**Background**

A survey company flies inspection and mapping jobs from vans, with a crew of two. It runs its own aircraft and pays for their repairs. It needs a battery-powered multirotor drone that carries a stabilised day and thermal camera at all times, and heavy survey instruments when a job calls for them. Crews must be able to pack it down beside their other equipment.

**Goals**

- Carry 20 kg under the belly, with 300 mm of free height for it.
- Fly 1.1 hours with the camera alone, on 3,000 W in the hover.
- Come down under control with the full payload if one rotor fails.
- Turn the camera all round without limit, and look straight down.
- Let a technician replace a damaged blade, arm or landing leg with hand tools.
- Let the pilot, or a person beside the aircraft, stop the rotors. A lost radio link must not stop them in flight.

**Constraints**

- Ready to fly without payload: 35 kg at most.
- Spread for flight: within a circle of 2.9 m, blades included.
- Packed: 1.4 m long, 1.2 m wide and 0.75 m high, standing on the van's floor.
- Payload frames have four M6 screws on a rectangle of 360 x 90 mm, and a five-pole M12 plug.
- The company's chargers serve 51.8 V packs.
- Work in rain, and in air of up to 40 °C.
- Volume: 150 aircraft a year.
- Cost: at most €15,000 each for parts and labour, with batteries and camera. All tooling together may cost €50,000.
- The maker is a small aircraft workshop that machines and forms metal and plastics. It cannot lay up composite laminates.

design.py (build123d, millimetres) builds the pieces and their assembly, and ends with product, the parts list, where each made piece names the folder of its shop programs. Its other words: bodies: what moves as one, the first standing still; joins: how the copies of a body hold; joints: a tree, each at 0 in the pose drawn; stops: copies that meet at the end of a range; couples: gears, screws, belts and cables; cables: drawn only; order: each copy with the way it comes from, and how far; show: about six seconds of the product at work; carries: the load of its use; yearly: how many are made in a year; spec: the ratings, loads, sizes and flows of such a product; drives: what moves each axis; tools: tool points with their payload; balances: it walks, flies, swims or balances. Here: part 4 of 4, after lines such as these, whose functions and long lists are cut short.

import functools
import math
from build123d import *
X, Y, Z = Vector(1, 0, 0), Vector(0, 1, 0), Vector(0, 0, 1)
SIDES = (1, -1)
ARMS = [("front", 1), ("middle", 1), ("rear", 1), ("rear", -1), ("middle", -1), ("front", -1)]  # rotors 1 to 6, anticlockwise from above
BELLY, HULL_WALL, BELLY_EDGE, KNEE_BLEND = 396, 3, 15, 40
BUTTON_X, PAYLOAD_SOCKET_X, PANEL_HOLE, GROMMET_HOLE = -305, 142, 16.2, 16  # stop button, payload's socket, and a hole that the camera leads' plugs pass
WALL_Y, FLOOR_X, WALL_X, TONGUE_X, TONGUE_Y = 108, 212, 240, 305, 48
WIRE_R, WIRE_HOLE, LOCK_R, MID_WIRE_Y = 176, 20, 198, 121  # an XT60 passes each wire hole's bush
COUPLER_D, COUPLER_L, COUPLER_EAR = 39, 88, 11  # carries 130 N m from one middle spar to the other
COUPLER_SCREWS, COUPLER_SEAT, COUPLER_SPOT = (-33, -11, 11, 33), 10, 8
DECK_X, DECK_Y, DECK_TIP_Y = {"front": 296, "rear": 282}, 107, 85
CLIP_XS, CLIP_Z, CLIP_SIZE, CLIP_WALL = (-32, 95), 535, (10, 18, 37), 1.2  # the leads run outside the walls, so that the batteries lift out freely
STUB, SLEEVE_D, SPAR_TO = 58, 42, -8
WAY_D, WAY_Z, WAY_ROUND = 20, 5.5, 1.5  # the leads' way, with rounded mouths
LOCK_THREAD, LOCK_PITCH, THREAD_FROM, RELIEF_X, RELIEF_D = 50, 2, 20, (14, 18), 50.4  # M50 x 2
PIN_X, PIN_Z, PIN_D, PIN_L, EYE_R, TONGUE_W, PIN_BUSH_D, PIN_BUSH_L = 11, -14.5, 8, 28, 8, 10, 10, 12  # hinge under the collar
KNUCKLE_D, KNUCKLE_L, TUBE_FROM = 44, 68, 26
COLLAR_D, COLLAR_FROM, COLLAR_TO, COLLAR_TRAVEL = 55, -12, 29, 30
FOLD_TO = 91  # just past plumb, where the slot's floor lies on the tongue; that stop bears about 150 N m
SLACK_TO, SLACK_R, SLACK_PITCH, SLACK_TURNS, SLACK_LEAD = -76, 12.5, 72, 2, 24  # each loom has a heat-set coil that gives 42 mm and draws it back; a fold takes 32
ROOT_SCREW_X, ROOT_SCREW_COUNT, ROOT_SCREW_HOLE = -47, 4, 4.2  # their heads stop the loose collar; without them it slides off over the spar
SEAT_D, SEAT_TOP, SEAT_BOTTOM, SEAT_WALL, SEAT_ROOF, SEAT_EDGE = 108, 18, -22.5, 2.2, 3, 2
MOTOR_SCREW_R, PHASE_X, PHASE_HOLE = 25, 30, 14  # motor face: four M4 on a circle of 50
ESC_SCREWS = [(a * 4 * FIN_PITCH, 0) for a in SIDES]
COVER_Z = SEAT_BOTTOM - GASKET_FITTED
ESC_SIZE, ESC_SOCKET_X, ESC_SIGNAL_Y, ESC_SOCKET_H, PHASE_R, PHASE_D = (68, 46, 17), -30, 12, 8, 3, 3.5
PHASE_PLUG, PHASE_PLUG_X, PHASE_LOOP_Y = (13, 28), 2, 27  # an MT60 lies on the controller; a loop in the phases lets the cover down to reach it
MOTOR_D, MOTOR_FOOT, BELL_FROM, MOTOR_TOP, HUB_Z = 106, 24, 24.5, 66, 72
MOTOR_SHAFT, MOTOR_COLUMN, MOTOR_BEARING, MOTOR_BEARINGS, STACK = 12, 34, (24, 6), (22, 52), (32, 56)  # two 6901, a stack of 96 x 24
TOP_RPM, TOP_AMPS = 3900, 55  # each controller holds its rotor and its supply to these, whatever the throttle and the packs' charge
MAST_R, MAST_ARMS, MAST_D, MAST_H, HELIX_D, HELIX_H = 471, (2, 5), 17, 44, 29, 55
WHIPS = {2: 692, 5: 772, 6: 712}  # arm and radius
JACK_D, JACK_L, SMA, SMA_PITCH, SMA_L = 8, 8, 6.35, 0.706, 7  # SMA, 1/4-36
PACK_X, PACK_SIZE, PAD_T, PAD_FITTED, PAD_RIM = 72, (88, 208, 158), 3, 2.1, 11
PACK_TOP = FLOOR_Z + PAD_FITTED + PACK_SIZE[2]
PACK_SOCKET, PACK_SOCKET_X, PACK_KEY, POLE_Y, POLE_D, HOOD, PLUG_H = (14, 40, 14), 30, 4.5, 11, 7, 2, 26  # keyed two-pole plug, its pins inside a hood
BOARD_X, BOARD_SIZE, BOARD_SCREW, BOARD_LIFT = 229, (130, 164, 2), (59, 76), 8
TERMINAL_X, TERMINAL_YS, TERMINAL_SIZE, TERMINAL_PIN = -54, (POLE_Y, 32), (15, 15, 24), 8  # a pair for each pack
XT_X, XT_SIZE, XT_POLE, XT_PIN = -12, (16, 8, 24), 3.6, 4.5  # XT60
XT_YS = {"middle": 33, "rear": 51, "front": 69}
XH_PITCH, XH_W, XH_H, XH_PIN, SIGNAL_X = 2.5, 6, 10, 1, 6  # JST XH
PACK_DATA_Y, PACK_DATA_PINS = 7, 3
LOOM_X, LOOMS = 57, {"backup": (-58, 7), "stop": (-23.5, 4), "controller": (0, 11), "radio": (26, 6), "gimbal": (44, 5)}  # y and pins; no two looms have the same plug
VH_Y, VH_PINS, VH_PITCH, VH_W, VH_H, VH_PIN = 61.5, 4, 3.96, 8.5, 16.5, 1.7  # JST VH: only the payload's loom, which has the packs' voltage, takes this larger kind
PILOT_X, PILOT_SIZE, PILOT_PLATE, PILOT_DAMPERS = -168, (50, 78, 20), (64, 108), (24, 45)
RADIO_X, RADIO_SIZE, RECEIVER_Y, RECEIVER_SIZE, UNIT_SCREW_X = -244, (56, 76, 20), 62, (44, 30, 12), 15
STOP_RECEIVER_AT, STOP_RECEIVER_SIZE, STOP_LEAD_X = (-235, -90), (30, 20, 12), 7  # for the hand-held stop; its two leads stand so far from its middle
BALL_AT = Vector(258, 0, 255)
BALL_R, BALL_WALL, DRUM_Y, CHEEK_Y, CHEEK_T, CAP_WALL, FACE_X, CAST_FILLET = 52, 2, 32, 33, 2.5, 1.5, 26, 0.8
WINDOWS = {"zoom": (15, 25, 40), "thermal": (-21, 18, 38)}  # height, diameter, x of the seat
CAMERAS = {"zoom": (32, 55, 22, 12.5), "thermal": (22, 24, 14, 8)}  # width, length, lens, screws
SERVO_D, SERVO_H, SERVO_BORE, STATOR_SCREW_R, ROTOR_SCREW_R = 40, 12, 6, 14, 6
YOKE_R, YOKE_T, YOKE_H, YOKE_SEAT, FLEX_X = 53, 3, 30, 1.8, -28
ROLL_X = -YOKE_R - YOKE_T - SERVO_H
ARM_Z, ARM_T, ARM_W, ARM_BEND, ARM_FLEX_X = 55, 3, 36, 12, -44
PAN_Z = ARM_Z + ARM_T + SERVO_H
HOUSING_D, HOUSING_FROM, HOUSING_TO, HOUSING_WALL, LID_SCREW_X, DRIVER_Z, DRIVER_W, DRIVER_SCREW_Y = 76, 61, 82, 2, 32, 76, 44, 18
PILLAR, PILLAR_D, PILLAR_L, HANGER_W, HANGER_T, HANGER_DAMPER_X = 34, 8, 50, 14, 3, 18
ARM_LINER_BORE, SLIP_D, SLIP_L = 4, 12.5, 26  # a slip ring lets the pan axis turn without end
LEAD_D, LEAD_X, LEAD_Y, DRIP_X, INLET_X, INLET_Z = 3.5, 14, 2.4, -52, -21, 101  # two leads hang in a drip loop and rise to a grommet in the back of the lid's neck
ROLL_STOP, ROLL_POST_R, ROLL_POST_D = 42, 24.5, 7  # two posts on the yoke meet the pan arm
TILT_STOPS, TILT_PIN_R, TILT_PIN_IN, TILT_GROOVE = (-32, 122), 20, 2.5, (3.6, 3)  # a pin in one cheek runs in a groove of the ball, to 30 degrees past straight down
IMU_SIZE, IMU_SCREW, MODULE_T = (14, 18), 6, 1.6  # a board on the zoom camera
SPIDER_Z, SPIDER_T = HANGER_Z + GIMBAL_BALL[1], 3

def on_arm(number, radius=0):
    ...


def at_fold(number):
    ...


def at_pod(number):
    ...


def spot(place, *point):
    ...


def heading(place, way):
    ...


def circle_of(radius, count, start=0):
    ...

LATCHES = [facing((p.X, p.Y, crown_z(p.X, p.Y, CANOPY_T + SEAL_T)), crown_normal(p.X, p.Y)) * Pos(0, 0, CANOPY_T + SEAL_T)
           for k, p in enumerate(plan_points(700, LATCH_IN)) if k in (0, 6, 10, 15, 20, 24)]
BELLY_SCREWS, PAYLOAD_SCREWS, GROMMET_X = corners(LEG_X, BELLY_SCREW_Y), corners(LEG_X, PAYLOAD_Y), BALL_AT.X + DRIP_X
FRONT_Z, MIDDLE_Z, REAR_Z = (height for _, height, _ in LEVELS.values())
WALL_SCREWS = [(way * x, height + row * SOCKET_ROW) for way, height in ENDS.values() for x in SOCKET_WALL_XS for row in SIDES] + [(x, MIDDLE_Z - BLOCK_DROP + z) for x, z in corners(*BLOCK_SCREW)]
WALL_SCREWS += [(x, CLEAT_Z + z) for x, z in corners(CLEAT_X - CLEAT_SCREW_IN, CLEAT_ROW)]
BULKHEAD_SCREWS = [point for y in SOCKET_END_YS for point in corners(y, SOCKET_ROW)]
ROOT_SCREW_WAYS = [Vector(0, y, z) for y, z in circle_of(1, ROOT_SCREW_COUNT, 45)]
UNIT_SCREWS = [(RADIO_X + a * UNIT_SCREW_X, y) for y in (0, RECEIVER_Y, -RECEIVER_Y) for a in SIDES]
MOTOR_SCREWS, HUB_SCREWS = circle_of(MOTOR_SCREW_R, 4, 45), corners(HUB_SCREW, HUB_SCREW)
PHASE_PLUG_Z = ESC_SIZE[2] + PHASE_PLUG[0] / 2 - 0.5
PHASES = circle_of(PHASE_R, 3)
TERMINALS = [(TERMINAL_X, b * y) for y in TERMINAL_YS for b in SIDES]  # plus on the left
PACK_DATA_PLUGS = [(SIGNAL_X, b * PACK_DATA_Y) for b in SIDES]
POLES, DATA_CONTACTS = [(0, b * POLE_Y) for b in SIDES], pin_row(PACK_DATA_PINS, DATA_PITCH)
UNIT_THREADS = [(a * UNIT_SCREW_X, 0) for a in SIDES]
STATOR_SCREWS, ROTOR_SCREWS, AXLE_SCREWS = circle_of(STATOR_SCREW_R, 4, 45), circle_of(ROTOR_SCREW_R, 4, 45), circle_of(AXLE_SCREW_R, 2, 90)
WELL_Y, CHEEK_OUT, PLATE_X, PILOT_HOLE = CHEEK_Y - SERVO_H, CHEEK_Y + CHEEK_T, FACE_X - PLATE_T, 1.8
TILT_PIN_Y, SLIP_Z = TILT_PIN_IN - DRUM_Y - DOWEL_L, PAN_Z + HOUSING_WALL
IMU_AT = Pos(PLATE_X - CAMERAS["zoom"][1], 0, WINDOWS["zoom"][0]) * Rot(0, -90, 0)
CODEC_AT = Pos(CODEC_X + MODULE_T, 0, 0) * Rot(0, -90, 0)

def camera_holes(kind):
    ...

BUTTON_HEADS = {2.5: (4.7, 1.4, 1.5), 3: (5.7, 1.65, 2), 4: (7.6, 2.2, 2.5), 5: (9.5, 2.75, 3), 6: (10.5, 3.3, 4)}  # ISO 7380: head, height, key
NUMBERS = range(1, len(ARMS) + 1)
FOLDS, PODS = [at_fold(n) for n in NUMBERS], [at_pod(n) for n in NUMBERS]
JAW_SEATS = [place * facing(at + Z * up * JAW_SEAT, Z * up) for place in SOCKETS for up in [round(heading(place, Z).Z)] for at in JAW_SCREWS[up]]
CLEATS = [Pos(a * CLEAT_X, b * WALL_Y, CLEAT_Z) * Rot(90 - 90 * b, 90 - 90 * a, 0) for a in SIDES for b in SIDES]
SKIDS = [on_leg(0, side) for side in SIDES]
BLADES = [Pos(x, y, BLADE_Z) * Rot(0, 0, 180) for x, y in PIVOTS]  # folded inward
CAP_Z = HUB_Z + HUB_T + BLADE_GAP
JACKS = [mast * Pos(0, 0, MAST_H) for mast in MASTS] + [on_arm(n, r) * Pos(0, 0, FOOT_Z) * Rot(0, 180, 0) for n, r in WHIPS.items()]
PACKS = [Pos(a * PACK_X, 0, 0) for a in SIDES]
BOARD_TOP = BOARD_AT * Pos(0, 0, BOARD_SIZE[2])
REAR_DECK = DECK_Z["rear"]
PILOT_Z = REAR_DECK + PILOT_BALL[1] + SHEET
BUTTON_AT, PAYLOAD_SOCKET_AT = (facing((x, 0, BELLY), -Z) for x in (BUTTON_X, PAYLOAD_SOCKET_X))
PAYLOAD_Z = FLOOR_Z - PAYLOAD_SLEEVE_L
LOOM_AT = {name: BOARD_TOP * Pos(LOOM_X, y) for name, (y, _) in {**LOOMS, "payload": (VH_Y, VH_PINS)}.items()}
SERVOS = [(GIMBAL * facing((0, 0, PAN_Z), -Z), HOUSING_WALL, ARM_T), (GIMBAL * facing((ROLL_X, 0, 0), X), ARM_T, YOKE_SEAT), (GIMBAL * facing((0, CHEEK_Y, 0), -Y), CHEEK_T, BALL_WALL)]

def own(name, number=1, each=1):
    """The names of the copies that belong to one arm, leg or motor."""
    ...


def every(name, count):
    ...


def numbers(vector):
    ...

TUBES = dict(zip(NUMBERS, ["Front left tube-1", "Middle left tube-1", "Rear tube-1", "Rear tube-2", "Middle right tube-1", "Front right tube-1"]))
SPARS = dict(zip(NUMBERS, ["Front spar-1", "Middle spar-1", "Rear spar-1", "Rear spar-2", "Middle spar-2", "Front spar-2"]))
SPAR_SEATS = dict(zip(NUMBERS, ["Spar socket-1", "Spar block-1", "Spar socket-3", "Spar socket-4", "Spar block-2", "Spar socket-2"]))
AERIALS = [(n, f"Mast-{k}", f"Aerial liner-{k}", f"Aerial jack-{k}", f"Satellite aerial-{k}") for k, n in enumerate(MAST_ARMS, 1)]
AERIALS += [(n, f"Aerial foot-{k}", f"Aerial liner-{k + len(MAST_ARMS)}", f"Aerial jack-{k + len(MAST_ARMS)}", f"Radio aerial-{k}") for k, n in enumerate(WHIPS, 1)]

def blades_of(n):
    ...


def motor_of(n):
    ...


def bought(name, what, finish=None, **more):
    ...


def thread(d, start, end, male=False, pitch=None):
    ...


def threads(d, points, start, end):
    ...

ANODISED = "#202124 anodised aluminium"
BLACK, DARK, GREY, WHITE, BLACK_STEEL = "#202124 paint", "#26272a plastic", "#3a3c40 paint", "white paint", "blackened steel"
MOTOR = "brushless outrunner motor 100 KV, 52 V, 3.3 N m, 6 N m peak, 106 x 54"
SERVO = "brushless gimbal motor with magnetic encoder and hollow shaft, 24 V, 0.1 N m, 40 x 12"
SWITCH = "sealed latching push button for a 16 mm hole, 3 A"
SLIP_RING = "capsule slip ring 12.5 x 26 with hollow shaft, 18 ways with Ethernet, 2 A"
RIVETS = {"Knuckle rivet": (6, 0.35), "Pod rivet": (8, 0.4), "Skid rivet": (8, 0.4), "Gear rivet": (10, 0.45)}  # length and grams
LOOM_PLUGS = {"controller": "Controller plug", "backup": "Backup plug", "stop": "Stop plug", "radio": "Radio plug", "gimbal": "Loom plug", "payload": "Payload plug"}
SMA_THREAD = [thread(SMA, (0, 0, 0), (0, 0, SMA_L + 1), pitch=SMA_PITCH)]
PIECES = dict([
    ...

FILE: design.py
    bought("Clinch nut", "CLINCH M4"), bought("Stand-off", "STANDOFF M3x10"), bought("Hinge pin", "ISO2338 8x28"), bought("Collar seal", "ORING 42x1.5"),
    bought("Friction washer", "polyurethane washer 9.7 x 16 x 2, 90 Shore A", "black rubber", material="polyurethane rubber", grams=0.3),
    bought("Tilt bearing inner ring", "BEARING 6800"), bought("Tilt bearing outer ring", "BEARING 6800"),
    bought("Hinge bush", "wrapped composite bush 8 x 10 x 12", "tin-plated steel", material="mild steel strip with sintered bronze and PTFE lining", grams=2.55),
    bought("Thumb screw", "knurled thumb screw M4 x 8, with collar and locking patch, head 16 x 9.5", "stainless steel", material="stainless steel 303", grams=8.5, threads=[thread(4, (0, 0, 0), (0, 0, -8), True)]),
    *[bought(name, f"black aluminium blind rivet 3.2 x {length}", ANODISED, material="aluminium", grams=grams, set=True) for name, (length, grams) in RIVETS.items()],
    bought("Canopy seal", "self-adhesive EPDM sponge strip 6 x 2", "black foam", material="foam", grams=6),
    bought("Canopy washer", "rubber sealing washer 4 x 14 x 1", "white rubber", material="rubber EPDM", grams=0.2),
    bought("Grommet", "slit rubber grommet for a 16 mm hole and two 3.5 mm leads", "black rubber", material="rubber", grams=1.8),
    bought("Cable bush", "rubber cable bush 20 x 18 x 13, flanged", "black rubber", material="rubber", grams=1.3),
    # The arms ring at 11 to 14 Hz and at 18, and the rotors turn at 37 to 65. The gimbal's 0.62 kg rides below all these, at 7.5 Hz, and the flight controller's 0.12 kg between them, at 26.
    bought("Pilot damper", "hollow damping ball of silicone gel 14 x 10 for 7 mm holes in 2 mm sheet, 0.8 N/mm, loss factor 0.4", "black rubber", material="silicone", grams=0.6),
    bought("Gimbal damper", "hollow silicone damping ball 18 x 20, 16 high under its load, for 7 mm holes in 3 mm sheet, 0.35 N/mm", "black rubber", material="silicone", grams=1.2),
    bought("Pillar", "aluminium round spacer M4 x 50, threaded, outside 8", BLACK, material="aluminium", grams=6, threads=threads(4, [(0, 0)], 0, 12) + threads(4, [(0, 0)], PILLAR_L, PILLAR_L - 12)),
    bought("Motor base", MOTOR, BLACK, material="aluminium", grams=70, threads=threads(4, MOTOR_SCREWS, SEAT_TOP, MOTOR_FOOT)),
    bought("Motor stator", MOTOR, "copper", material="copper", grams=340), bought("Motor bearing", MOTOR, "steel", material="steel", grams=11),
    bought("Motor bell", MOTOR, BLACK, material="aluminium", grams=230, threads=threads(4, HUB_SCREWS, HUB_Z, HUB_Z - 11.5)),
    bought("Motor controller", f"brushless speed controller 80 V 80 A with closed speed loop, limited to {TOP_RPM} rpm and a supply of {TOP_AMPS} A, potted, with opto-isolated input and supply, signal and motor plugs",
           BLACK, material="aluminium", grams=90, threads=threads(3, ESC_SCREWS, 0, 6)),
    bought("Aerial liner", "rubber cable sleeve 6 x 2.6 x 9", "black rubber", material="rubber", grams=0.25),
    bought("Aerial jack", "SMA jack with coaxial lead", "brass", material="brass", grams=4, threads=[thread(SMA, (0, 0, 0), (0, 0, SMA_L), True, SMA_PITCH)]),
    bought("Satellite aerial", "helical GNSS antenna 29 x 55, SMA", DARK, grams=20, threads=SMA_THREAD),
    bought("Radio aerial", "right-angle whip antenna 170, SMA", DARK, grams=16, threads=SMA_THREAD),
    bought("Battery", "semi-solid lithium battery pack 14S 51.8 V 35 Ah with handle, keyed socket, protection board with CAN bus, fuse and thermistor", "#30343c plastic", grams=6000),
    bought("Battery plug", "keyed and shrouded two-pole anti-spark battery plug with three data contacts, 200 A", "black plastic", material="brass", grams=38),
    bought("Battery terminal", "insulated solder-in brass terminal with strain relief for a 6 AWG wire, 8 mm pin, 200 A", "black plastic", material="brass", grams=25),
    bought("Power plug", "XT60 connector, board socket with plug, 60 A", "yellow plastic", grams=7),
    bought("Signal plug", "JST XH connector, header with plug, 2 pins", "white plastic", grams=0.5),
    bought("Pack data plug", f"JST XH connector, header with plug, {PACK_DATA_PINS} pins", "white plastic", grams=0.7),
    bought("Payload plug", f"JST VH connector, locking header with plug, {VH_PINS} pins", "white plastic", grams=2.6),
    *[bought(LOOM_PLUGS[name], f"JST XH connector, header with plug, {count} pins", "white plastic", grams=round(0.1 + 0.2 * count, 1)) for name, (_, count) in LOOMS.items()],
    bought("Flight controller", "flight controller with two inertial units, barometer, CAN bus, and two supply inputs with current sensing, 5 V 3 W", "#c8581c paint", material="aluminium", grams=90, threads=threads(3, UNIT_THREADS, 0, 6)),
    bought("Radio", "data and video radio module, three antenna ports, Ethernet and a normally open stop contact, 12 V 10 W", BLACK, material="aluminium", grams=110, threads=threads(3, UNIT_THREADS, 0, 6)),
    bought("Satellite receiver", "GNSS receiver module, 5 V 0.5 W", BLACK, material="aluminium", grams=25, threads=threads(3, UNIT_THREADS, 0, 6)),
    bought("Stop receiver", "radio stop set: hand-held transmitter, and self-adhesive receiver 30 x 20 x 12 with inner aerial and a normally open contact, 12 V 0.2 W", "black plastic", grams=12),
    bought("Arming switch", SWITCH, "stainless steel", material="stainless steel 304", grams=13.7, threads=[thread(16, (0, 0, 0), (0, 0, -15), True, 1)]),
    bought("Arming button", SWITCH, "stainless steel", material="stainless steel 304", grams=2.3),
    bought("Switch nut", SWITCH, "nickel", material="nickel brass", grams=2.4, threads=[thread(16, (0, 0, -HULL_WALL), (0, 0, -HULL_WALL - 3), False, 1)]),
    bought("Gimbal stator", SERVO, BLACK, material="aluminium", grams=28, threads=threads(2.5, STATOR_SCREWS, 0, 5)),
    bought("Gimbal rotor", SERVO, BLACK, material="aluminium", grams=22, threads=threads(2.5, ROTOR_SCREWS, SERVO_H, SERVO_H - 5)),
    bought("Gimbal driver", "three-axis gimbal motor controller module, varnished, 24 V 0.75 A", "green plastic", grams=10),
    bought("Gimbal IMU", "gyro and accelerometer module for a gimbal controller, 5 V 0.1 W", "green plastic", grams=1),
    bought("Video encoder", "two-channel H.265 video encoder module with Ethernet, 12 V 2.5 W", "green plastic", grams=5),
    bought("Heat pad", "self-adhesive silicone thermal pad 12 x 12 x 1, 3 W/mK", "grey rubber", material="silicone", grams=0.4),
    bought("Slip ring", SLIP_RING, DARK, grams=8), bought("Slip ring shaft", SLIP_RING, DARK, grams=1),
    *[bought(name, what, BLACK, grams=grams, threads=[thread(2.5, numbers(h["at"]), numbers(Vector(h["at"]) + Vector(h["along"]) * h["depth"])) for h in camera_holes(kind)])
      for name, kind, what, grams in (("Zoom camera", "zoom", "10x zoom camera module, 12 V 3 W", 95), ("Thermal camera", "thermal", "thermal camera core 640 x 512, 12 V 1 W", 28))],
    bought("Zoom window", "coated glass window 25 x 1.5", "#23305a glass", material="glass", grams=1.8),
    bought("Thermal window", "germanium window 18 x 1.5", "#1c1c20 glass", material="glass", grams=2),
])

# ---- Bodies, joints and drives
PARKED, UNLOCKED = round(COLLAR_FROM - ROOT_SCREW_X - BUTTON_HEADS[4][0] / 2, 2), 360 * COLLAR_TRAVEL // LOCK_PITCH
BODIES, STOPS, DRIVES = {"frame": [], "button": ["Arming button-1"]}, [], []
JOINTS = [{"name": "arming", "type": "slide", "on": "frame", "moves": "button", "at": numbers(spot(BUTTON_AT, 0, 0, 2)), "axis": [0, 0, 1], "range": [0, 2.5]}]
for n, fold, pod in zip(NUMBERS, FOLDS, PODS):
    BODIES[f"arm {n}"] = [TUBES[n], *motor_of(n), *[copy for arm, *aerial in AERIALS if arm == n for copy in aerial],
                          *[copy for name, each in (("Knuckle", 1), ("Hinge pin", 1), ("Knuckle rivet", 2), ("Motor seat", 1), ("Clamp screw", 4), ("Pod rivet", 2), ("Seat gasket", 1), ("Seat cover", 1),
                                                    ("Cover screw", 4), ("Motor controller", 1), ("Controller screw", 2), ("Phase grommet", 1), ("Motor screw", 4)) for copy in own(name, n, each)]]
    BODIES[f"collar {n}"] = own("Collar", n) + own("Collar seal", n)
    BODIES[f"rotor {n}"] = [copy for name, each in (("Motor bell", 1), ("Hub base", 1), ("Hub cap", 1), ("Hub screw", 4), ("Pivot screw", 2), ("Blade bush", 2), ("Blade washer", 4), ("Drag ring", 2)) for copy in own(name, n, each)]
    JOINTS += [{"name": f"fold {n}", "type": "hinge", "on": "frame", "moves": f"arm {n}", "at": numbers(spot(fold, PIN_X, 0, PIN_Z)), "axis": numbers(heading(fold, Y)), "range": [0, FOLD_TO],
                "after": {f"lock {n}.turn": UNLOCKED}, "holds_by": [own("Friction washer", n, 2)[0], f"Knuckle-{n}"]},
               {"name": f"lock {n}", "type": "turn-slide", "on": "frame", "moves": f"collar {n}", "at": numbers(spot(fold, THREAD_FROM + 5, 0, 0)), "axis": numbers(heading(fold, -X)), "range": [0, PARKED],
                "holds_by": [f"Collar-{n}", f"Knuckle-{n}"]},
               {"name": f"rotor {n}", "type": "hinge", "on": f"arm {n}", "moves": f"rotor {n}", "at": numbers(spot(pod, 0, 0, STACK[0])), "axis": [0, 0, 1 if n % 2 else -1]}]
    STOPS += [{"joint": f"fold {n}", "at": at, "between": [f"Knuckle-{n}", f"Hinge root-{n}"]} for at in (0, FOLD_TO)]
    STOPS += [{"joint": f"lock {n}.slide", "at": at, "between": [f"Collar-{n}", copy]} for at, copy in ((0, f"Hinge root-{n}"), (PARKED, own("Root screw", n, ROOT_SCREW_COUNT)[0]))]
    DRIVES.append({"joint": f"rotor {n}", "by": [f"Motor stator-{n}", f"Motor bell-{n}"], "rated": 3.3, "peak": 6, "speed": 6 * TOP_RPM})
    for letter, copy, ring, place, b in zip("ab", blades_of(n), own("Drag ring", n, 2), BLADES, SIDES):
        BODIES[f"blade {n}{letter}"] = [copy]
        JOINTS.append({"name": f"blade {n}{letter}", "type": "hinge", "on": f"rotor {n}", "moves": f"blade {n}{letter}", "at": numbers((pod * place).position), "axis": [0, 0, -b],
                       "range": [0, 180], "holds_by": [ring, copy]})
        STOPS += [{"joint": f"blade {n}{letter}", "at": at, "between": [copy, f"Hub base-{n}"]} for at in (0, 180)]
BODIES["pan"] = ["Gimbal rotor-1", "Pan arm-1", *every("Arm liner", 3), "Slip ring shaft-1", "Gimbal stator-2", *own("Rotor screw", 1, 4), *own("Stator screw", 2, 4)]
BODIES["roll"] = ["Gimbal rotor-2", "Yoke-1", "Gimbal stator-3", *own("Rotor screw", 2, 4), *own("Stator screw", 3, 4), *every("Cheek cap", 2), "Tilt stop pin-1", "Tilt axle-1", *every("Axle screw", 2), "Tilt bearing inner ring-1"]
BODIES["tilt"] = ["Gimbal rotor-3", *own("Rotor screw", 3, 4), "Tilt bearing outer ring-1", "Ball shell-1", "Ball face-1", "Ball back-1", *every("Ball gasket", 2), *every("Face screw", 8), "Camera plate-1",
                  "Zoom camera-1", "Thermal camera-1", *every("Camera screw", 4), "Gimbal IMU-1", "Video encoder-1", "Heat pad-1", *every("Module screw", 4), "Zoom window-1", "Thermal window-1"]
for k, (name, on, axis, span, pair) in enumerate((("pan", "frame", Z, (), ()), ("roll", "pan", X, (-ROLL_STOP, ROLL_STOP), ("Yoke-1", "Pan arm-1")),
                                                  ("tilt", "roll", Y, TILT_STOPS, ("Ball shell-1", "Tilt stop pin-1"))), 1):  # the driver stays 2 degrees off each stop
    JOINTS.append({"name": name, "type": "hinge", "on": on, "moves": name, "at": numbers(spot(SERVOS[k - 1][0], 0, 0, SERVO_H / 2)), "axis": numbers(axis), **({"range": list(span)} if span else {})})
    STOPS += [{"joint": name, "at": at, "between": list(pair)} for at in span]
    DRIVES.append({"joint": name, "by": [f"Gimbal stator-{k}", f"Gimbal rotor-{k}"], "rated": 0.1, "peak": 0.2, "speed": 120})

BOARD_PLUGS = every("Battery terminal", len(TERMINALS)) + every("Power plug", 6) + every("Signal plug", 6) + every("Pack data plug", 2) + [f"{name}-1" for name in LOOM_PLUGS.values()]
TRAY_SLEEVES = every("Belly sleeve", 4) + every("Payload sleeve", 4)
JOINS = [
    *[[copy, "Tray-1", "glue"] for copy in TRAY_SLEEVES], ["Canopy seal-1", "Hull-1", "glue"], ["Stop receiver-1", "Rear deck-1", "glue"], ["Grommet-1", "Hull-1", "snap"], ["Grommet-2", "Pan lid-1", "snap"],
    *[[copy, "Tray-1", "press"] for copy in every("Clinch nut", 4)], *[[copy, "Front deck-1", "press"] for copy in every("Stand-off", 4)],
    *[[copy, "Tray-1", "glue"] for copy in every("Battery pad", 2) + every("Loom clip", 4)],
    *[[f"Battery plug-{k}", f"Battery-{k}", "press"] for k in (1, 2)],  # sprung contacts that pull out by hand
    *[[copy, sheet, "snap"] for copy in every("Pilot damper", 4) for sheet in ("Rear deck-1", "Pilot plate-1")],
    *[[copy, sheet, "snap"] for k, copy in enumerate(every("Gimbal damper", 4)) for sheet in (f"Hanger-{k % 2 + 1}", "Pan lid-1")],
    *[[copy, "Spar coupler-1", "clamp"] for copy in every("Middle spar", 2)],
    *[[copy, f"Middle spar-{k % 2 + 1}", "press"] for k, copy in enumerate(every("Spar bush", 4))], *[[copy, "Pan arm-1", "press"] for copy in every("Arm liner", 3)],
    *[[copy, deck, "press"] for k, deck in enumerate(("Front deck-1", "Rear deck-1"), 1) for copy in own("Cable bush", k, 2)],
    *[[copy, "Power board-1", "solder"] for copy in BOARD_PLUGS],  # only the socket is soldered, and its plug pulls out; each mated pair is one piece
    *[join for n in NUMBERS for join in ([SPARS[n], SPAR_SEATS[n], "clamp"], [f"Hinge root-{n}", SPARS[n], "glue"], [f"Hinge pin-{n}", f"Knuckle-{n}", "press"],
                                         [f"Hinge bush-{n}", f"Hinge root-{n}", "press"], [TUBES[n], f"Knuckle-{n}", "glue"], [f"Motor seat-{n}", TUBES[n], "clamp"],
                                         [f"Phase grommet-{n}", f"Motor seat-{n}", "press"], [f"Root seal-{n}", SPARS[n], "press"])],
    *[join for n, holder, liner, jack, _ in AERIALS for join in ([holder, TUBES[n], "glue"], [liner, holder, "press"], [jack, holder, "glue"])],
    *[join for k in range(1, 5) for join in ([f"Shoe dowel-{k}", f"Leg beam-{2 - k % 2}", "press"], [f"Leg-{k}", f"Tee-{k}", "glue"], [f"Tee-{k}", f"Skid-{(k + 1) // 2}", "glue"],
                                             [f"Foam sleeve-{k}", f"Skid-{(k + 1) // 2}", "press"])],
    ["Slip ring-1", "Pan housing-1", "glue"], ["Slip ring shaft-1", "Arm liner-1", "press"], ["Tilt stop pin-1", "Yoke-1", "glue"],
    ["Tilt bearing inner ring-1", "Tilt axle-1", "press"], ["Tilt bearing outer ring-1", "Ball shell-1", "glue"],
    *[[copy, "Yoke-1", "glue"] for copy in every("Cheek cap", 2)], ["Zoom window-1", "Ball face-1", "glue"], ["Thermal window-1", "Ball face-1", "glue"], ["Heat pad-1", "Ball back-1", "glue"],
]


# ---- Order of assembly
def put(copies, way=None, travel=20):
    step = {"put": [copies] if isinstance(copies, str) else list(copies)}
    return {**step, "from": numbers(way), "travel": travel} if way else step


def group(name, way, travel, *steps):
    return [{"group": name, "steps": list(steps)}, put("@" + name, way, travel)]


def each_way(copies, ways, travel=20):
    return [put(copy, way, travel) for copy, way in zip(copies, ways)]


def frame_steps():
    return group("frame", Z, 260, put("Tray-1"), put(every("Clinch nut", 4), -Z, 10), put(every("Leg beam", 2), Y, 260), put(TRAY_SLEEVES, -Z),
                 put(every("Beam cleat", len(CLEATS)), Z, 180), *[put(own("Cleat screw", k, 2), X * -a, 40) for k, a in enumerate(SIDES, 1)],
                 *each_way(every("Spar socket", 4) + every("Spar block", 2), [Z] * 6, 180),
                 *[put(own("Wall screw", k, len(WALL_SCREWS)), Y * b) for k, b in enumerate(SIDES, 1)], put(every("Bulkhead", 2), Z, 200),
                 *[put(own("Loom clip", k, 2), Y * b) for k, b in enumerate(SIDES, 1)],
                 *[put(own("Bulkhead screw", k, len(BULKHEAD_SCREWS)), X * -a) for k, a in enumerate(SIDES, 1)])


def gear_steps(k):
    along, down, inward = (heading(SKIDS[k - 1], way) for way in (X, -Z, -Y))
    pair = lambda name: own(name, k, 2)
    return [put(pair("Shoe dowel"), down, 40), put(pair("Leg shoe"), down, 60), put(pair("Shoe screw"), down, 80),
            *group(f"gear {k}", down, 60, put(f"Skid-{k}"), *each_way(pair("Tee"), (X, -X), 240), put(pair("Leg"), -down, 60), put(pair("Gear rivet") + pair("Skid rivet"), inward),
                   *each_way(pair("Foam sleeve"), (along, -along), 190)),
            put(pair("Leg bolt"), along, 40), put(pair("Leg nut"), -along)]


def arm_steps(n):
    out, side = heading(FOLDS[n - 1], X), heading(FOLDS[n - 1], Y)
    aerials = []
    for arm, holder, liner, jack, aerial in AERIALS:
        if arm == n:
            way = Z if holder.startswith("Mast") else -Z
            aerials += [put(holder, out, 400), put(liner, way, 35), put(jack, way), put(aerial, way)]
    pod = group(f"pod {n}", out, 80, put(f"Motor seat-{n}"), put(motor_of(n) + own("Motor bell", n), Z), put(own("Motor screw", n, 4), -Z, 50), put(f"Phase grommet-{n}", -Z, 50), put(f"Seat gasket-{n}", -Z),
                *group(f"cover {n}", -Z, 40, put(f"Seat cover-{n}"), put(f"Motor controller-{n}", Z), put(own("Controller screw", n, 2), -Z)), put(own("Cover screw", n, 4), -Z))
    screws = own("Root screw", n, ROOT_SCREW_COUNT)
    return group(f"arm {n}", out, 360, put(f"Hinge root-{n}"), put(f"Hinge bush-{n}", side, 35), *each_way(own("Friction washer", n, 2), (side, -side)),
                 put(f"Knuckle-{n}", out, 30), put(f"Hinge pin-{n}", side, 45), *group(f"collar {n}", -out, 90, put(f"Collar-{n}"), put(f"Collar seal-{n}", -out)),
                 put(SPARS[n], -out, 60), *each_way(screws, [heading(FOLDS[n - 1], way) for way in ROOT_SCREW_WAYS]), put(f"Root seal-{n}", -out, 360), put(TUBES[n], out, 60),
                 *each_way(own("Knuckle rivet", n, 2), (side, -side)), *aerials, *pod, put(own("Clamp screw", n, 4), Z, 30), *each_way(own("Pod rivet", n, 2), (side, -side)))


def spar_steps():
    """The arms go in whole, each on its spar. With the frame level, each is turned until a gauge on its motor reads within 0.1 degrees; then its clamp is tightened."""
    return [*[step for n in (1, 3, 4, 6, 2) for step in arm_steps(n)], {"put": ["Spar coupler-1"], "path": [[0, -COUPLER_L / 2 - 1, 0], [0, 0, 80]]}, *arm_steps(5),
            put(every("Socket screw", len(JAW_SEATS)) + every("Block screw", 2) + every("Coupler screw", len(COUPLER_SCREWS)), Z, 45), put(every("Spar screw", 2), Z),
            *[put(own("Spar bush", k, 2), X * a, 8) for k, a in enumerate(SIDES, 1)]]


def propeller_steps(n):
    washers = own("Blade washer", n, 4)
    return [*group(f"propeller {n}", Z, 30, put(f"Hub base-{n}"), put(own("Blade bush", n, 2), Z), put(washers[:2], Z), put(own("Drag ring", n, 2), Z), *each_way(blades_of(n), (Z, Z), 40)[::-1 if n % 2 else 1],
                   put(washers[2:], Z), put(f"Hub cap-{n}", Z), put(own("Pivot screw", n, 2), Z, 30)), put(own("Hub screw", n, 4), Z, 40)]


def gimbal_steps():
    servo = lambda k: [f"Gimbal stator-{k}", f"Gimbal rotor-{k}"]
    cameras = group("cameras", X, 70, put("Camera plate-1"), put(["Zoom camera-1", "Thermal camera-1"], -X), put(every("Camera screw", 4), X),
                    put("Gimbal IMU-1", -X), put(own("Module screw", 1, 2), -X))
    face = group("face", X, 30, put("Ball face-1"), put(["Zoom window-1", "Thermal window-1"], X))
    back = group("back", -X, 30, put("Ball back-1"), put("Heat pad-1", X, 30), put("Video encoder-1", X, 30), put(own("Module screw", 2, 2), X, 30))
    ball = group("ball", X, 110, put("Ball shell-1"), put(servo(3), Y), put(own("Rotor screw", 3, 4), -Y, 15), put(["Tilt bearing inner ring-1", "Tilt bearing outer ring-1"], -Y),
                 *cameras, *each_way(every("Ball gasket", 2), (X, -X), 30), *face, put(own("Face screw", 1, 4), X, 30), *back, put(own("Face screw", 2, 4), -X, 30))
    head = group("head", -Z, 110, put("Yoke-1"), put(servo(2), -X), put(own("Rotor screw", 2, 4), X), *ball, put(own("Stator screw", 3, 4), Y), put("Tilt axle-1", -Y),
                 put(every("Axle screw", 2) + ["Tilt stop pin-1"], -Y), *each_way(every("Cheek cap", 2), (Y, -Y)))
    mount = group("mount", Z, 30, put("Pan lid-1"), put("Grommet-2", -X, 10), *hanger_steps(1), *hanger_steps(2))
    return [*group("gimbal", -Z, 40, put("Pan arm-1"), *each_way(every("Arm liner", 3), (Z, Z, -X), 10), put(servo(1), Z), put(own("Rotor screw", 1, 4), -Z), put("Pan housing-1", Z), put(own("Stator screw", 1, 4), Z),
                   put(["Slip ring-1", "Slip ring shaft-1"], Z, 40), put("Gimbal driver-1", Z, 30), put(every("Driver screw", 2), Z), *mount, put(every("Lid screw", 2), Z), *head, put(own("Stator screw", 2, 4), -X)),
            put(every("Pillar screw", 4), Z)]


def hanger_steps(k):
    pair = lambda name: [f"{name}-{k}", f"{name}-{k + 2}"]
    return [{"group": f"hanger {k}", "steps": [put(f"Hanger-{k}"), put(pair("Gimbal damper") + pair("Pillar"), Z), put(pair("Hanger screw"), -Z)]},
            {"put": [f"@hanger {k}"], "path": [[0, 0, -SPIDER_T - 2], [0, 30 * SIDES[k - 1], 0]]}]


def deck_steps():
    board = group("board", Z, 20, put("Power board-1"), put(BOARD_PLUGS, Z))
    pilot = group("pilot", Z, 20, put("Pilot plate-1"), put("Flight controller-1", Z), put(every("Pilot screw", 2), -Z))
    return [*group("front deck", Z, 160, put("Front deck-1"), put(every("Stand-off", 4), -Z), *board, put(every("Board screw", 4), Z)),
            *group("rear deck", Z, 100, put("Rear deck-1"), put(every("Pilot damper", 4) + every("Satellite receiver", 2) + ["Radio-1", "Stop receiver-1"], Z),
                   put(every("Avionics screw", len(UNIT_SCREWS)), -Z), *pilot),
            put(every("Deck screw", 8), Z), put(every("Cable bush", 4), Z)]


ORDER = [
    put("Hull-1"), *each_way(every("Canopy insert", 6), [heading(place, Z) for place in LATCHES], 15), put("Grommet-1", Z, 10),
    put(["Arming switch-1", "Arming button-1"], -Z, 40), put("Switch nut-1", Z, 40), put("Payload socket-1", -Z), put("Socket nut-1", Z),
    *frame_steps(), put(every("Belly washer", 4), -Z), put(every("Belly screw", 4), -Z, 30), *gear_steps(1), *gear_steps(2),
    *spar_steps(), *gimbal_steps(), *deck_steps(), *[step for n in NUMBERS for step in propeller_steps(n)],
    put(every("Battery pad", 2), Z, 240), put(every("Battery", 2), Z, 240), put(every("Battery bar", 2), Z, 70), put(every("Thumb screw", 4), Z), put(every("Battery plug", 2), Z),
    put("Canopy seal-1", Z), put(every("Canopy spacer", 6), Z), put("Canopy-1", Z, 120),
    *[put(f"{name}-{k}", heading(place, Z), 15) for k, place in enumerate(LATCHES, 1) for name in ("Canopy washer", "Canopy screw")],
]


# ---- Cables
def cable(d, finish, *runs, bend=4):
    """A lead through the corners of each run, which is a body and its points. Its bends have a radius of so many diameters."""
    points = [(body, Vector(point)) for body, *rest in runs for point in rest]
    ways = [(b - a).normalized() for (_, a), (_, b) in zip(points, points[1:])]
    through = [(*points[0], ways[0])]
    for (body, point), before, after in zip(points[1:], ways, ways[1:]):
        reach = bend * d * math.tan(math.radians(before.get_angle(after)) / 2)
        through += [(body, point - before * reach, before), (body, point + after * reach, after)] if reach > 0.1 * d else [(body, point, after)]
    return {"d": d, "finish": finish, "through": [[body, numbers(point), numbers(way)] for body, point, way in through + [(*points[-1], ways[-1])]]}


RED, BLACK_LEAD, SIGNAL, COAX, FLEX = "red rubber", "black rubber", "white rubber", "#b08050 plastic", "#c07820 plastic"
# Lanes beside the batteries: through the clips, and for the coaxial leads further out
LANE_Y, LANE_PITCH, COAX_LANE = WALL_Y + 12, 5.5, (134, 553)
LANE_Z = {"middle": CLIP_Z + 7, "rear": CLIP_Z - 5, "looms": CLIP_Z - 13}
RISERS = {"middle": 44, "rear": -112, "looms": -124}  # x at which the leads leave their lane
ABOVE_SPAR = {"front": 96, "rear": 62}


def slack(fold, y, z):
    """The coil that a lead makes in its spar."""
    start, turn = SLACK_TO - SLACK_TURNS * SLACK_PITCH, circle_of(SLACK_R, 4, math.degrees(math.atan2(z, y)))
    coil = [spot(fold, start + k * SLACK_PITCH / 4, *turn[k % 4]) for k in range(4 * SLACK_TURNS + 1)]
    return [spot(fold, start - SLACK_LEAD, y, z), *coil, spot(fold, SLACK_TO + SLACK_LEAD, y, z + WAY_Z)]


def down_arm(n, lead_in, shift, y, z, *end):
    """The runs of a lead that enters a spar, lies at y and z in it, and crosses the fold."""
    level, _ = ARMS[n - 1]
    arm, fold = on_arm(n), at_fold(n)
    if level == "middle":
        entry = [spot(arm, MID_WIRE_Y + shift, y, z)]
    else:
        entry = [spot(arm, WIRE_R + shift, y, ABOVE_SPAR[level]), spot(arm, WIRE_R + shift, y, z)]
    return ["frame", *lead_in, *entry, *slack(fold, y, z), spot(fold, SPAR_TO, y, z + WAY_Z)], [f"arm {n}", spot(fold, TUBE_FROM + 6, y, z + WAY_Z), *end]


def arm_leads(n):
    level, side = ARMS[n - 1]
    pod, leads, socket_z = at_pod(n), [], COVER_Z + ESC_SIZE[2] + ESC_SOCKET_H / 2
    for d, finish, x, top, a in ((5, RED, XT_X + XT_POLE, XT_SIZE[2], 1), (5, BLACK_LEAD, XT_X - XT_POLE, XT_SIZE[2], -1), (2.5, SIGNAL, SIGNAL_X, XH_H, 0)):
        start = spot(BOARD_TOP, x, side * XT_YS[level], top)
        rise = lambda z: [start, (start.X, start.Y, z)]
        shift, y, z = (-2, 3.2 * a * side, -2) if a else (3.5, 0, 4)
        if level == "front":
            lead_in = rise(565 + 3 * a + (0 if a else 9))
        elif level == "middle":
            shift, y, z = (-1 - 3 * a, 3.2 * a * side, 0) if a else (-1, 0, 5)
            lane, height, riser = side * (MID_WIRE_Y + shift), LANE_Z[level] + z, RISERS[level] + z
            lead_in = [*rise(559 + z), (150, lane, height), (riser, lane, height), (riser, lane, MIDDLE_Z + z)]
        else:
            lane = side * (LANE_Y - LANE_PITCH * (1 + a) / 2 if a else LANE_Y + LANE_PITCH - 1)
            lead_in = [*rise(561 if a else 545), (176, lane, LANE_Z[level]), (RISERS[level], lane, LANE_Z[level]), (RISERS[level], lane, REAR_Z + ABOVE_SPAR[level])]
        pole = XT_POLE * a * side if a else ESC_SIGNAL_Y
        leads.append(cable(d, finish, *down_arm(n, lead_in, shift, y, z, spot(pod, -80, y, z), spot(pod, ESC_SOCKET_X - 12, pole, socket_z), spot(pod, ESC_SOCKET_X, pole, socket_z))))
    for u, v in PHASES:
        level, far = COVER_Z + PHASE_PLUG_Z - v, PHASE_LOOP_Y + u
        way = [(PHASE_PLUG_X - u, PHASE_PLUG[1] / 2, level), (PHASE_PLUG_X - u, far, level), (PHASE_X + u, far, level), (PHASE_X + u, v, level), (PHASE_X + u, v, STACK[0])]
        leads.append(cable(PHASE_D, BLACK_LEAD, [f"arm {n}", *[spot(pod, *point) for point in way]], bend=3))
    return leads


def aerial_leads():
    leads, radio_top, (out, low) = [], REAR_DECK + RADIO_SIZE[2], COAX_LANE
    lane = lambda y, end: [(-150, y, low + 22), (-120, y, low), (end, y, low)]
    to_spar = lambda side, shift: [(-34, side * (MID_WIRE_Y + shift), MIDDLE_Z - 5)]
    for n, jack in zip(MAST_ARMS, JACKS):
        side = ARMS[n - 1][1]
        x, y, z = RADIO_X + RECEIVER_SIZE[0] / 2, side * (RECEIVER_Y + 8), REAR_DECK + 6
        lead_in = [(x, y, z), (x + 18, y, z), *lane(side * out, -52), *to_spar(side, -3)]
        leads.append(cable(1.8, COAX, *down_arm(n, lead_in, -3, -3 * side, -5, spot(on_arm(n), MAST_R, 0, -3), spot(jack, 0, 0, -JACK_L))))
    for (n, radius), jack in zip(WHIPS.items(), JACKS[len(MAST_ARMS):]):
        level, side = ARMS[n - 1]
        x, y = RADIO_X + 18, side * (12 if level == "middle" else 30)
        lead_in = [(x, y, radio_top), (x, y, radio_top + 16), *(lane(side * (out + 3), -49) + to_spar(side, 1) if level == "middle" else lane(side * (out + 6), 110))]
        shift, y, z = (1, 3 * side, -5) if level == "middle" else (2.5, 4.3, 4)
        leads.append(cable(1.8, COAX, *down_arm(n, lead_in, shift, y, z, spot(on_arm(n), radius - 40, 2 * y, -7), spot(on_arm(n), radius, 0, -8), spot(jack, 0, 0, -JACK_L))))
    return leads


def battery_leads():
    leads, top = [], PACK_TOP + PLUG_H
    for k, (x, y) in enumerate(TERMINALS):
        plug, terminal = spot(PACKS[k // 2], PACK_SOCKET_X, POLES[k % 2][1], top), spot(BOARD_TOP, x, y, TERMINAL_SIZE[2])
        past = [(PACK_X, y, top + 30)] * (k // 2)  # the rear pack's leads pass beside the front pack's
        leads.append(cable(7, (RED, BLACK_LEAD)[k % 2], ["frame", plug, plug + Z * 30, *past, (terminal.X, y, top + 18), terminal]))
    for pack, (x, y), high in zip(PACKS, PACK_DATA_PLUGS, (18, 30)):  # the data leads lie between the poles' leads
        plug, header = spot(pack, PACK_SOCKET_X, 0, top), spot(BOARD_TOP, x, y, XH_H)
        leads.append(cable(2.5, SIGNAL, ["frame", plug, plug + Z * high, (plug.X + 30, 0.65 * y, top + high), (BOARD_X + TERMINAL_X - 20, 0.65 * y, top + high), (header.X, y, top - 25), header]))
    return leads


def body_leads():
    start = {name: spot(place, 0, 0, XH_H if name in LOOMS else VH_H) for name, place in LOOM_AT.items()}
    front, back, level, radio_top = PILOT_X + PILOT_SIZE[0] / 2, PILOT_X - PILOT_SIZE[0] / 2, PILOT_Z + 16, REAR_DECK + RADIO_SIZE[2]
    riser, low, nose = RISERS["looms"], LANE_Z["looms"], DECK_X["front"] + 20
    along = lambda y, top: [(222, y, low), (riser, y, low), (riser, y, top)]
    lane = lambda name, y, top: [start[name], start[name] + Z * 24, *along(y, top)]
    over_nose = lambda name: [start[name], start[name] + Z * 22, (nose, start[name].Y, start[name].Z + 22)]
    into_lid = [(DRIP_X, HOUSING_TO + HOUSING_WALL), (INLET_X - 7, INLET_Z), (LEAD_X, INLET_Z), (LEAD_X, DRIVER_Z + MODULE_T + 3)]
    to_gimbal = lambda x, y: [(x, y, 465), (GROMMET_X, y, 425), *[BALL_AT + Vector(u, y, w) for u, w in into_lid]]
    to_radio = lambda x, y, top: [(riser, y + 26, top), (x, y, top), (x, y, radio_top)]
    to_pilot = lambda y, z: [(riser, y, z), (front, y, z)]
    to_stop = lambda shift: [(STOP_RECEIVER_AT[0] + shift, STOP_RECEIVER_AT[1], z) for z in (level + 4, REAR_DECK + STOP_RECEIVER_SIZE[2])]
    return [
        cable(4.5, BLACK_LEAD, ["frame", *lane("controller", 5 - LANE_Y, PILOT_Z + 10), *to_pilot(-24, PILOT_Z + 10)]),
        cable(3.5, BLACK_LEAD, ["frame", *lane("backup", -LANE_Y, level), *to_pilot(-10, level)]),
        cable(2.5, SIGNAL, ["frame", *lane("stop", -4 - LANE_Y, level + 4), *to_stop(STOP_LEAD_X)]),
        cable(2.5, SIGNAL, ["frame", *to_stop(-STOP_LEAD_X)[::-1], (BUTTON_X, -10, level + 4), (BUTTON_X, 0, REAR_Z), (BUTTON_X, 0, BELLY + 33)]),
        cable(4, BLACK_LEAD, ["frame", *lane("radio", LANE_Y - 4, radio_top + 26), *to_radio(RADIO_X, 24, radio_top + 26)]),
        cable(LEAD_D, BLACK_LEAD, ["frame", *over_nose("gimbal"), *to_gimbal(nose, LEAD_Y)], bend=3),
        cable(LEAD_D, BLACK_LEAD, ["frame", *to_gimbal(nose + 5, -LEAD_Y)[::-1], (nose + 5, -LEAD_Y, low), (nose + 5, 70, low), *along(LANE_Y + 2, radio_top + 21), *to_radio(RADIO_X - 14, 24, radio_top + 21)], bend=3),  # video
        cable(3.5, BLACK_LEAD, ["frame", *over_nose("payload"), (nose, start["payload"].Y, 445), (PAYLOAD_SOCKET_X, 0, 445), spot(PAYLOAD_SOCKET_AT, 0, 0, -15)]),
        cable(2.5, SIGNAL, ["frame", (back, 0, PILOT_Z + 4), (RADIO_X + RADIO_SIZE[0] / 2, 0, PILOT_Z + 4)]),
        *[cable(2.5, SIGNAL, ["frame", (back, b * 33, level), (back - 14, b * 33, level), (RADIO_X + 10, b * RECEIVER_Y, level), (RADIO_X + 10, b * RECEIVER_Y, REAR_DECK + RECEIVER_SIZE[2])]) for b in SIDES],
    ]

def gimbal_leads():
    """Flat leads, parted into single cores where they twist in the roll and tilt shafts."""
    at = lambda *points: [BALL_AT + Vector(point) for point in points]
    under, over, behind, gap, outside = ARM_Z - 1.4, ARM_Z + ARM_T + 1.4, ROLL_X - ARM_T - 1.4, DRUM_Y + 0.5, CHEEK_OUT + 1.4
    pan = lambda y: ["pan", *at((0, y, ARM_Z), (0, y, under))]
    roll = lambda v: (pan(v), ["pan", *at((ARM_FLEX_X, v, under), (ARM_FLEX_X, v, over), (behind + 9.6, v, over), (behind, v, over - 9.6), (behind, v, v), (ROLL_X, v, v))],
                      ["roll", *at((-YOKE_R - YOKE_T, v, v), (-YOKE_R + 0.4, v, v), *[(-x, y, v) for x, y in circle_of(YOKE_R - 0.4, 36)[1:4]], (-41.4, gap, v))])
    tilt = lambda v: (*roll(v), ["roll", *at((FLEX_X, gap, v), (FLEX_X, outside, v), (0, outside, v), (0, CHEEK_Y, v))], ["tilt", *at((0, WELL_Y, v), (0, CAMERAS["zoom"][0] / 2, v))])
    ring_top, zoom_z, thermal_z = SLIP_Z + SLIP_L, WINDOWS["zoom"][0] - CAMERAS["zoom"][0] / 2, WINDOWS["thermal"][0]
    codec_x, imu = CODEC_AT.position.X, spot(IMU_AT, -IMU_SIZE[0] / 2, 0, MODULE_T - 0.2)
    return [cable(0.3, FLEX, ["frame", *at((-STATOR_SCREW_R, 0, DRIVER_Z), (-STATOR_SCREW_R, 0, PAN_Z))]),
            cable(0.3, FLEX, ["frame", *at((-LEAD_X, 0, DRIVER_Z + MODULE_T + 3), (-LEAD_X, 0, ring_top + 3), (0, 0, ring_top + 3), (0, 0, ring_top))]),
            cable(0.3, FLEX, pan(0), ["pan", *at((ROLL_X + 10, 0, under), (ROLL_X + 2, 0, under - 8), (ROLL_X + 2, 0, SERVO_D / 2))]),
            cable(0.3, FLEX, *roll(-0.8), ["roll", *at((-SERVO_D / 2, gap, -0.8))]), cable(0.3, FLEX, *tilt(0.8)),
            cable(0.3, FLEX, ["tilt", *at((-FACE_X / 2, 0, zoom_z), (-FACE_X / 2, 0, zoom_z - 3), (codec_x, 0, zoom_z - 3))]),
            cable(0.3, FLEX, ["tilt", *at((PLATE_X - CAMERAS["thermal"][1], 0, thermal_z), (-FACE_X, 0, thermal_z), (codec_x + 6, 0, -9), (codec_x, 0, -9))]),
            cable(0.3, FLEX, ["tilt", *at(imu, (imu.X, 0, imu.Z - 4), (codec_x, 0, imu.Z - 4))])]


def rotors(turns):
    return {f"rotor {n}": 360 * turns for n in NUMBERS}


def blades(angle):
    return {f"blade {n}{letter}": angle for n in NUMBERS for letter in "ab"}


product = {
    "name": "Folding survey hexacopter",
    "yearly": 150,
    "pieces": PIECES,
    "bodies": BODIES,
    "joins": JOINS,
    "joints": JOINTS,
    "stops": STOPS,
    "couples": [{"follows": f"lock {n}.slide", "drive": f"lock {n}.turn", "ratio": LOCK_PITCH / 360, "between": [f"Collar-{n}", f"Knuckle-{n}"]} for n in NUMBERS],
    "drives": DRIVES,
    "tools": [{"on": "Leg beam-1", "at": [0, 0, PAYLOAD_Z], "payload_kg": 20}],  # midway between the four payload sleeves
    "carries": [{"on": every("Leg beam", 2), "newtons": 200}],
    "balances": True,  # it flies
    # 51.8 V (58.8 when charged), 126 A at full load and 330 A for seconds: two 14S packs in parallel, each by a keyed 200 A plug and 6 AWG leads to its own pair of 200 A terminals. Two diodes clamp surges.
    #   The anti-spark plugs charge all capacitors through their resistors before their poles meet; no switch lies in the drives' supply.
    #   Each pack: five shunts with an amplifier, and a CAN lead with its cells' voltages, charge and temperature; both reach the flight controller by the backup loom. It will not arm on one pack, and if one drops out in flight it holds 200 A and lands. If a rotor fails, it gives up heading, and holds level and descent while the aircraft turns.
    #   Each rotor: an XT60, two 10 AWG leads (21 A, 55 A peak) and a throttle lead through spar, fold and tube to its 80 V 80 A controller, which lets it reach 3,900 rpm and no more; three phases from there.
    #   The payload's socket: the same rail through a 3 A fuse, and the data pair, by the only VH plug.
    # Five fused 100 V, 1 A converters on the power board:
    #   5 V, twice, by two looms; either feeds the flight controller, and through it both satellite receivers (0.8 A). One loom brings the six throttle signals back to the board.
    #   12 V: the radio (0.85 A). Coaxial leads reach the five aerials.
    #   24 V: the gimbal's driver (0.75 A at most), which feeds the pan motor and, through the slip ring, the roll and tilt motors, their encoders and the inertial unit.
    #   12 V, by the same loom and the slip ring: both cameras and the video encoder (0.55 A). The stop loom takes the same 12 V to the hand-held stop's receiver (0.02 A), and the stop line through it to the arming switch.
    # Video goes from the encoder through the slip ring and an Ethernet lead to the radio; the data pair carries the gimbal's commands.
    # Stop: the arming switch and the stop contacts of the radio and of the hand-held stop's receiver are open while the rotors may run. Any of them, closed for 40 ms, makes six small transistors short the throttle lines, and all controllers cut their drives.
    #   A lost radio, converter or lead therefore stops nothing. In flight the flight controller holds the stop line down, and takes a stop only as a held command from the pilot; if it fails, the hold falls away.
    #   It reads the line back, and arms only after it has seen the switch, the radio and the hand-held stop each put it on and off, so that a broken lead shows on the ground.
    # Each loom, signal lead and flat lead has several cores, with both poles, and is drawn as one cable; the braided sleeve on the leads at each fold is not drawn
    "cables": [*[lead for n in NUMBERS for lead in arm_leads(n)], *aerial_leads(), *battery_leads(), *body_leads(), *gimbal_leads()],
    "order": ORDER,
    "show": [
        {"move": {**blades(90), **rotors(1)}, "seconds": 1},
        {"move": {**rotors(4), "pan": 85, "tilt": 60, "roll": 15}, "seconds": 1.4, "steady": True},
        {"move": {**rotors(7), "pan": -85, "tilt": 100, "roll": -15}, "seconds": 1.4, "steady": True},
        {"move": {**rotors(8), **blades(0), "pan": 0, "tilt": 0, "roll": 0}, "seconds": 1},
        {"move": {f"lock {n}.turn": UNLOCKED for n in NUMBERS}, "seconds": 0.5},
        {"move": {f"fold {n}": FOLD_TO for n in NUMBERS}, "seconds": 1.2},
    ],
    "spec": {"grams": 31000, "volts": 51.8, "watts": 3000, "run_hours": 1.1,
             "loads": [{"on": f"Hub cap-{n}", "newtons": 160, "way": [0, 0, 1], "at": numbers(spot(pod, 0, 0, CAP_Z))} for n, pod in zip(NUMBERS, PODS)]},
}
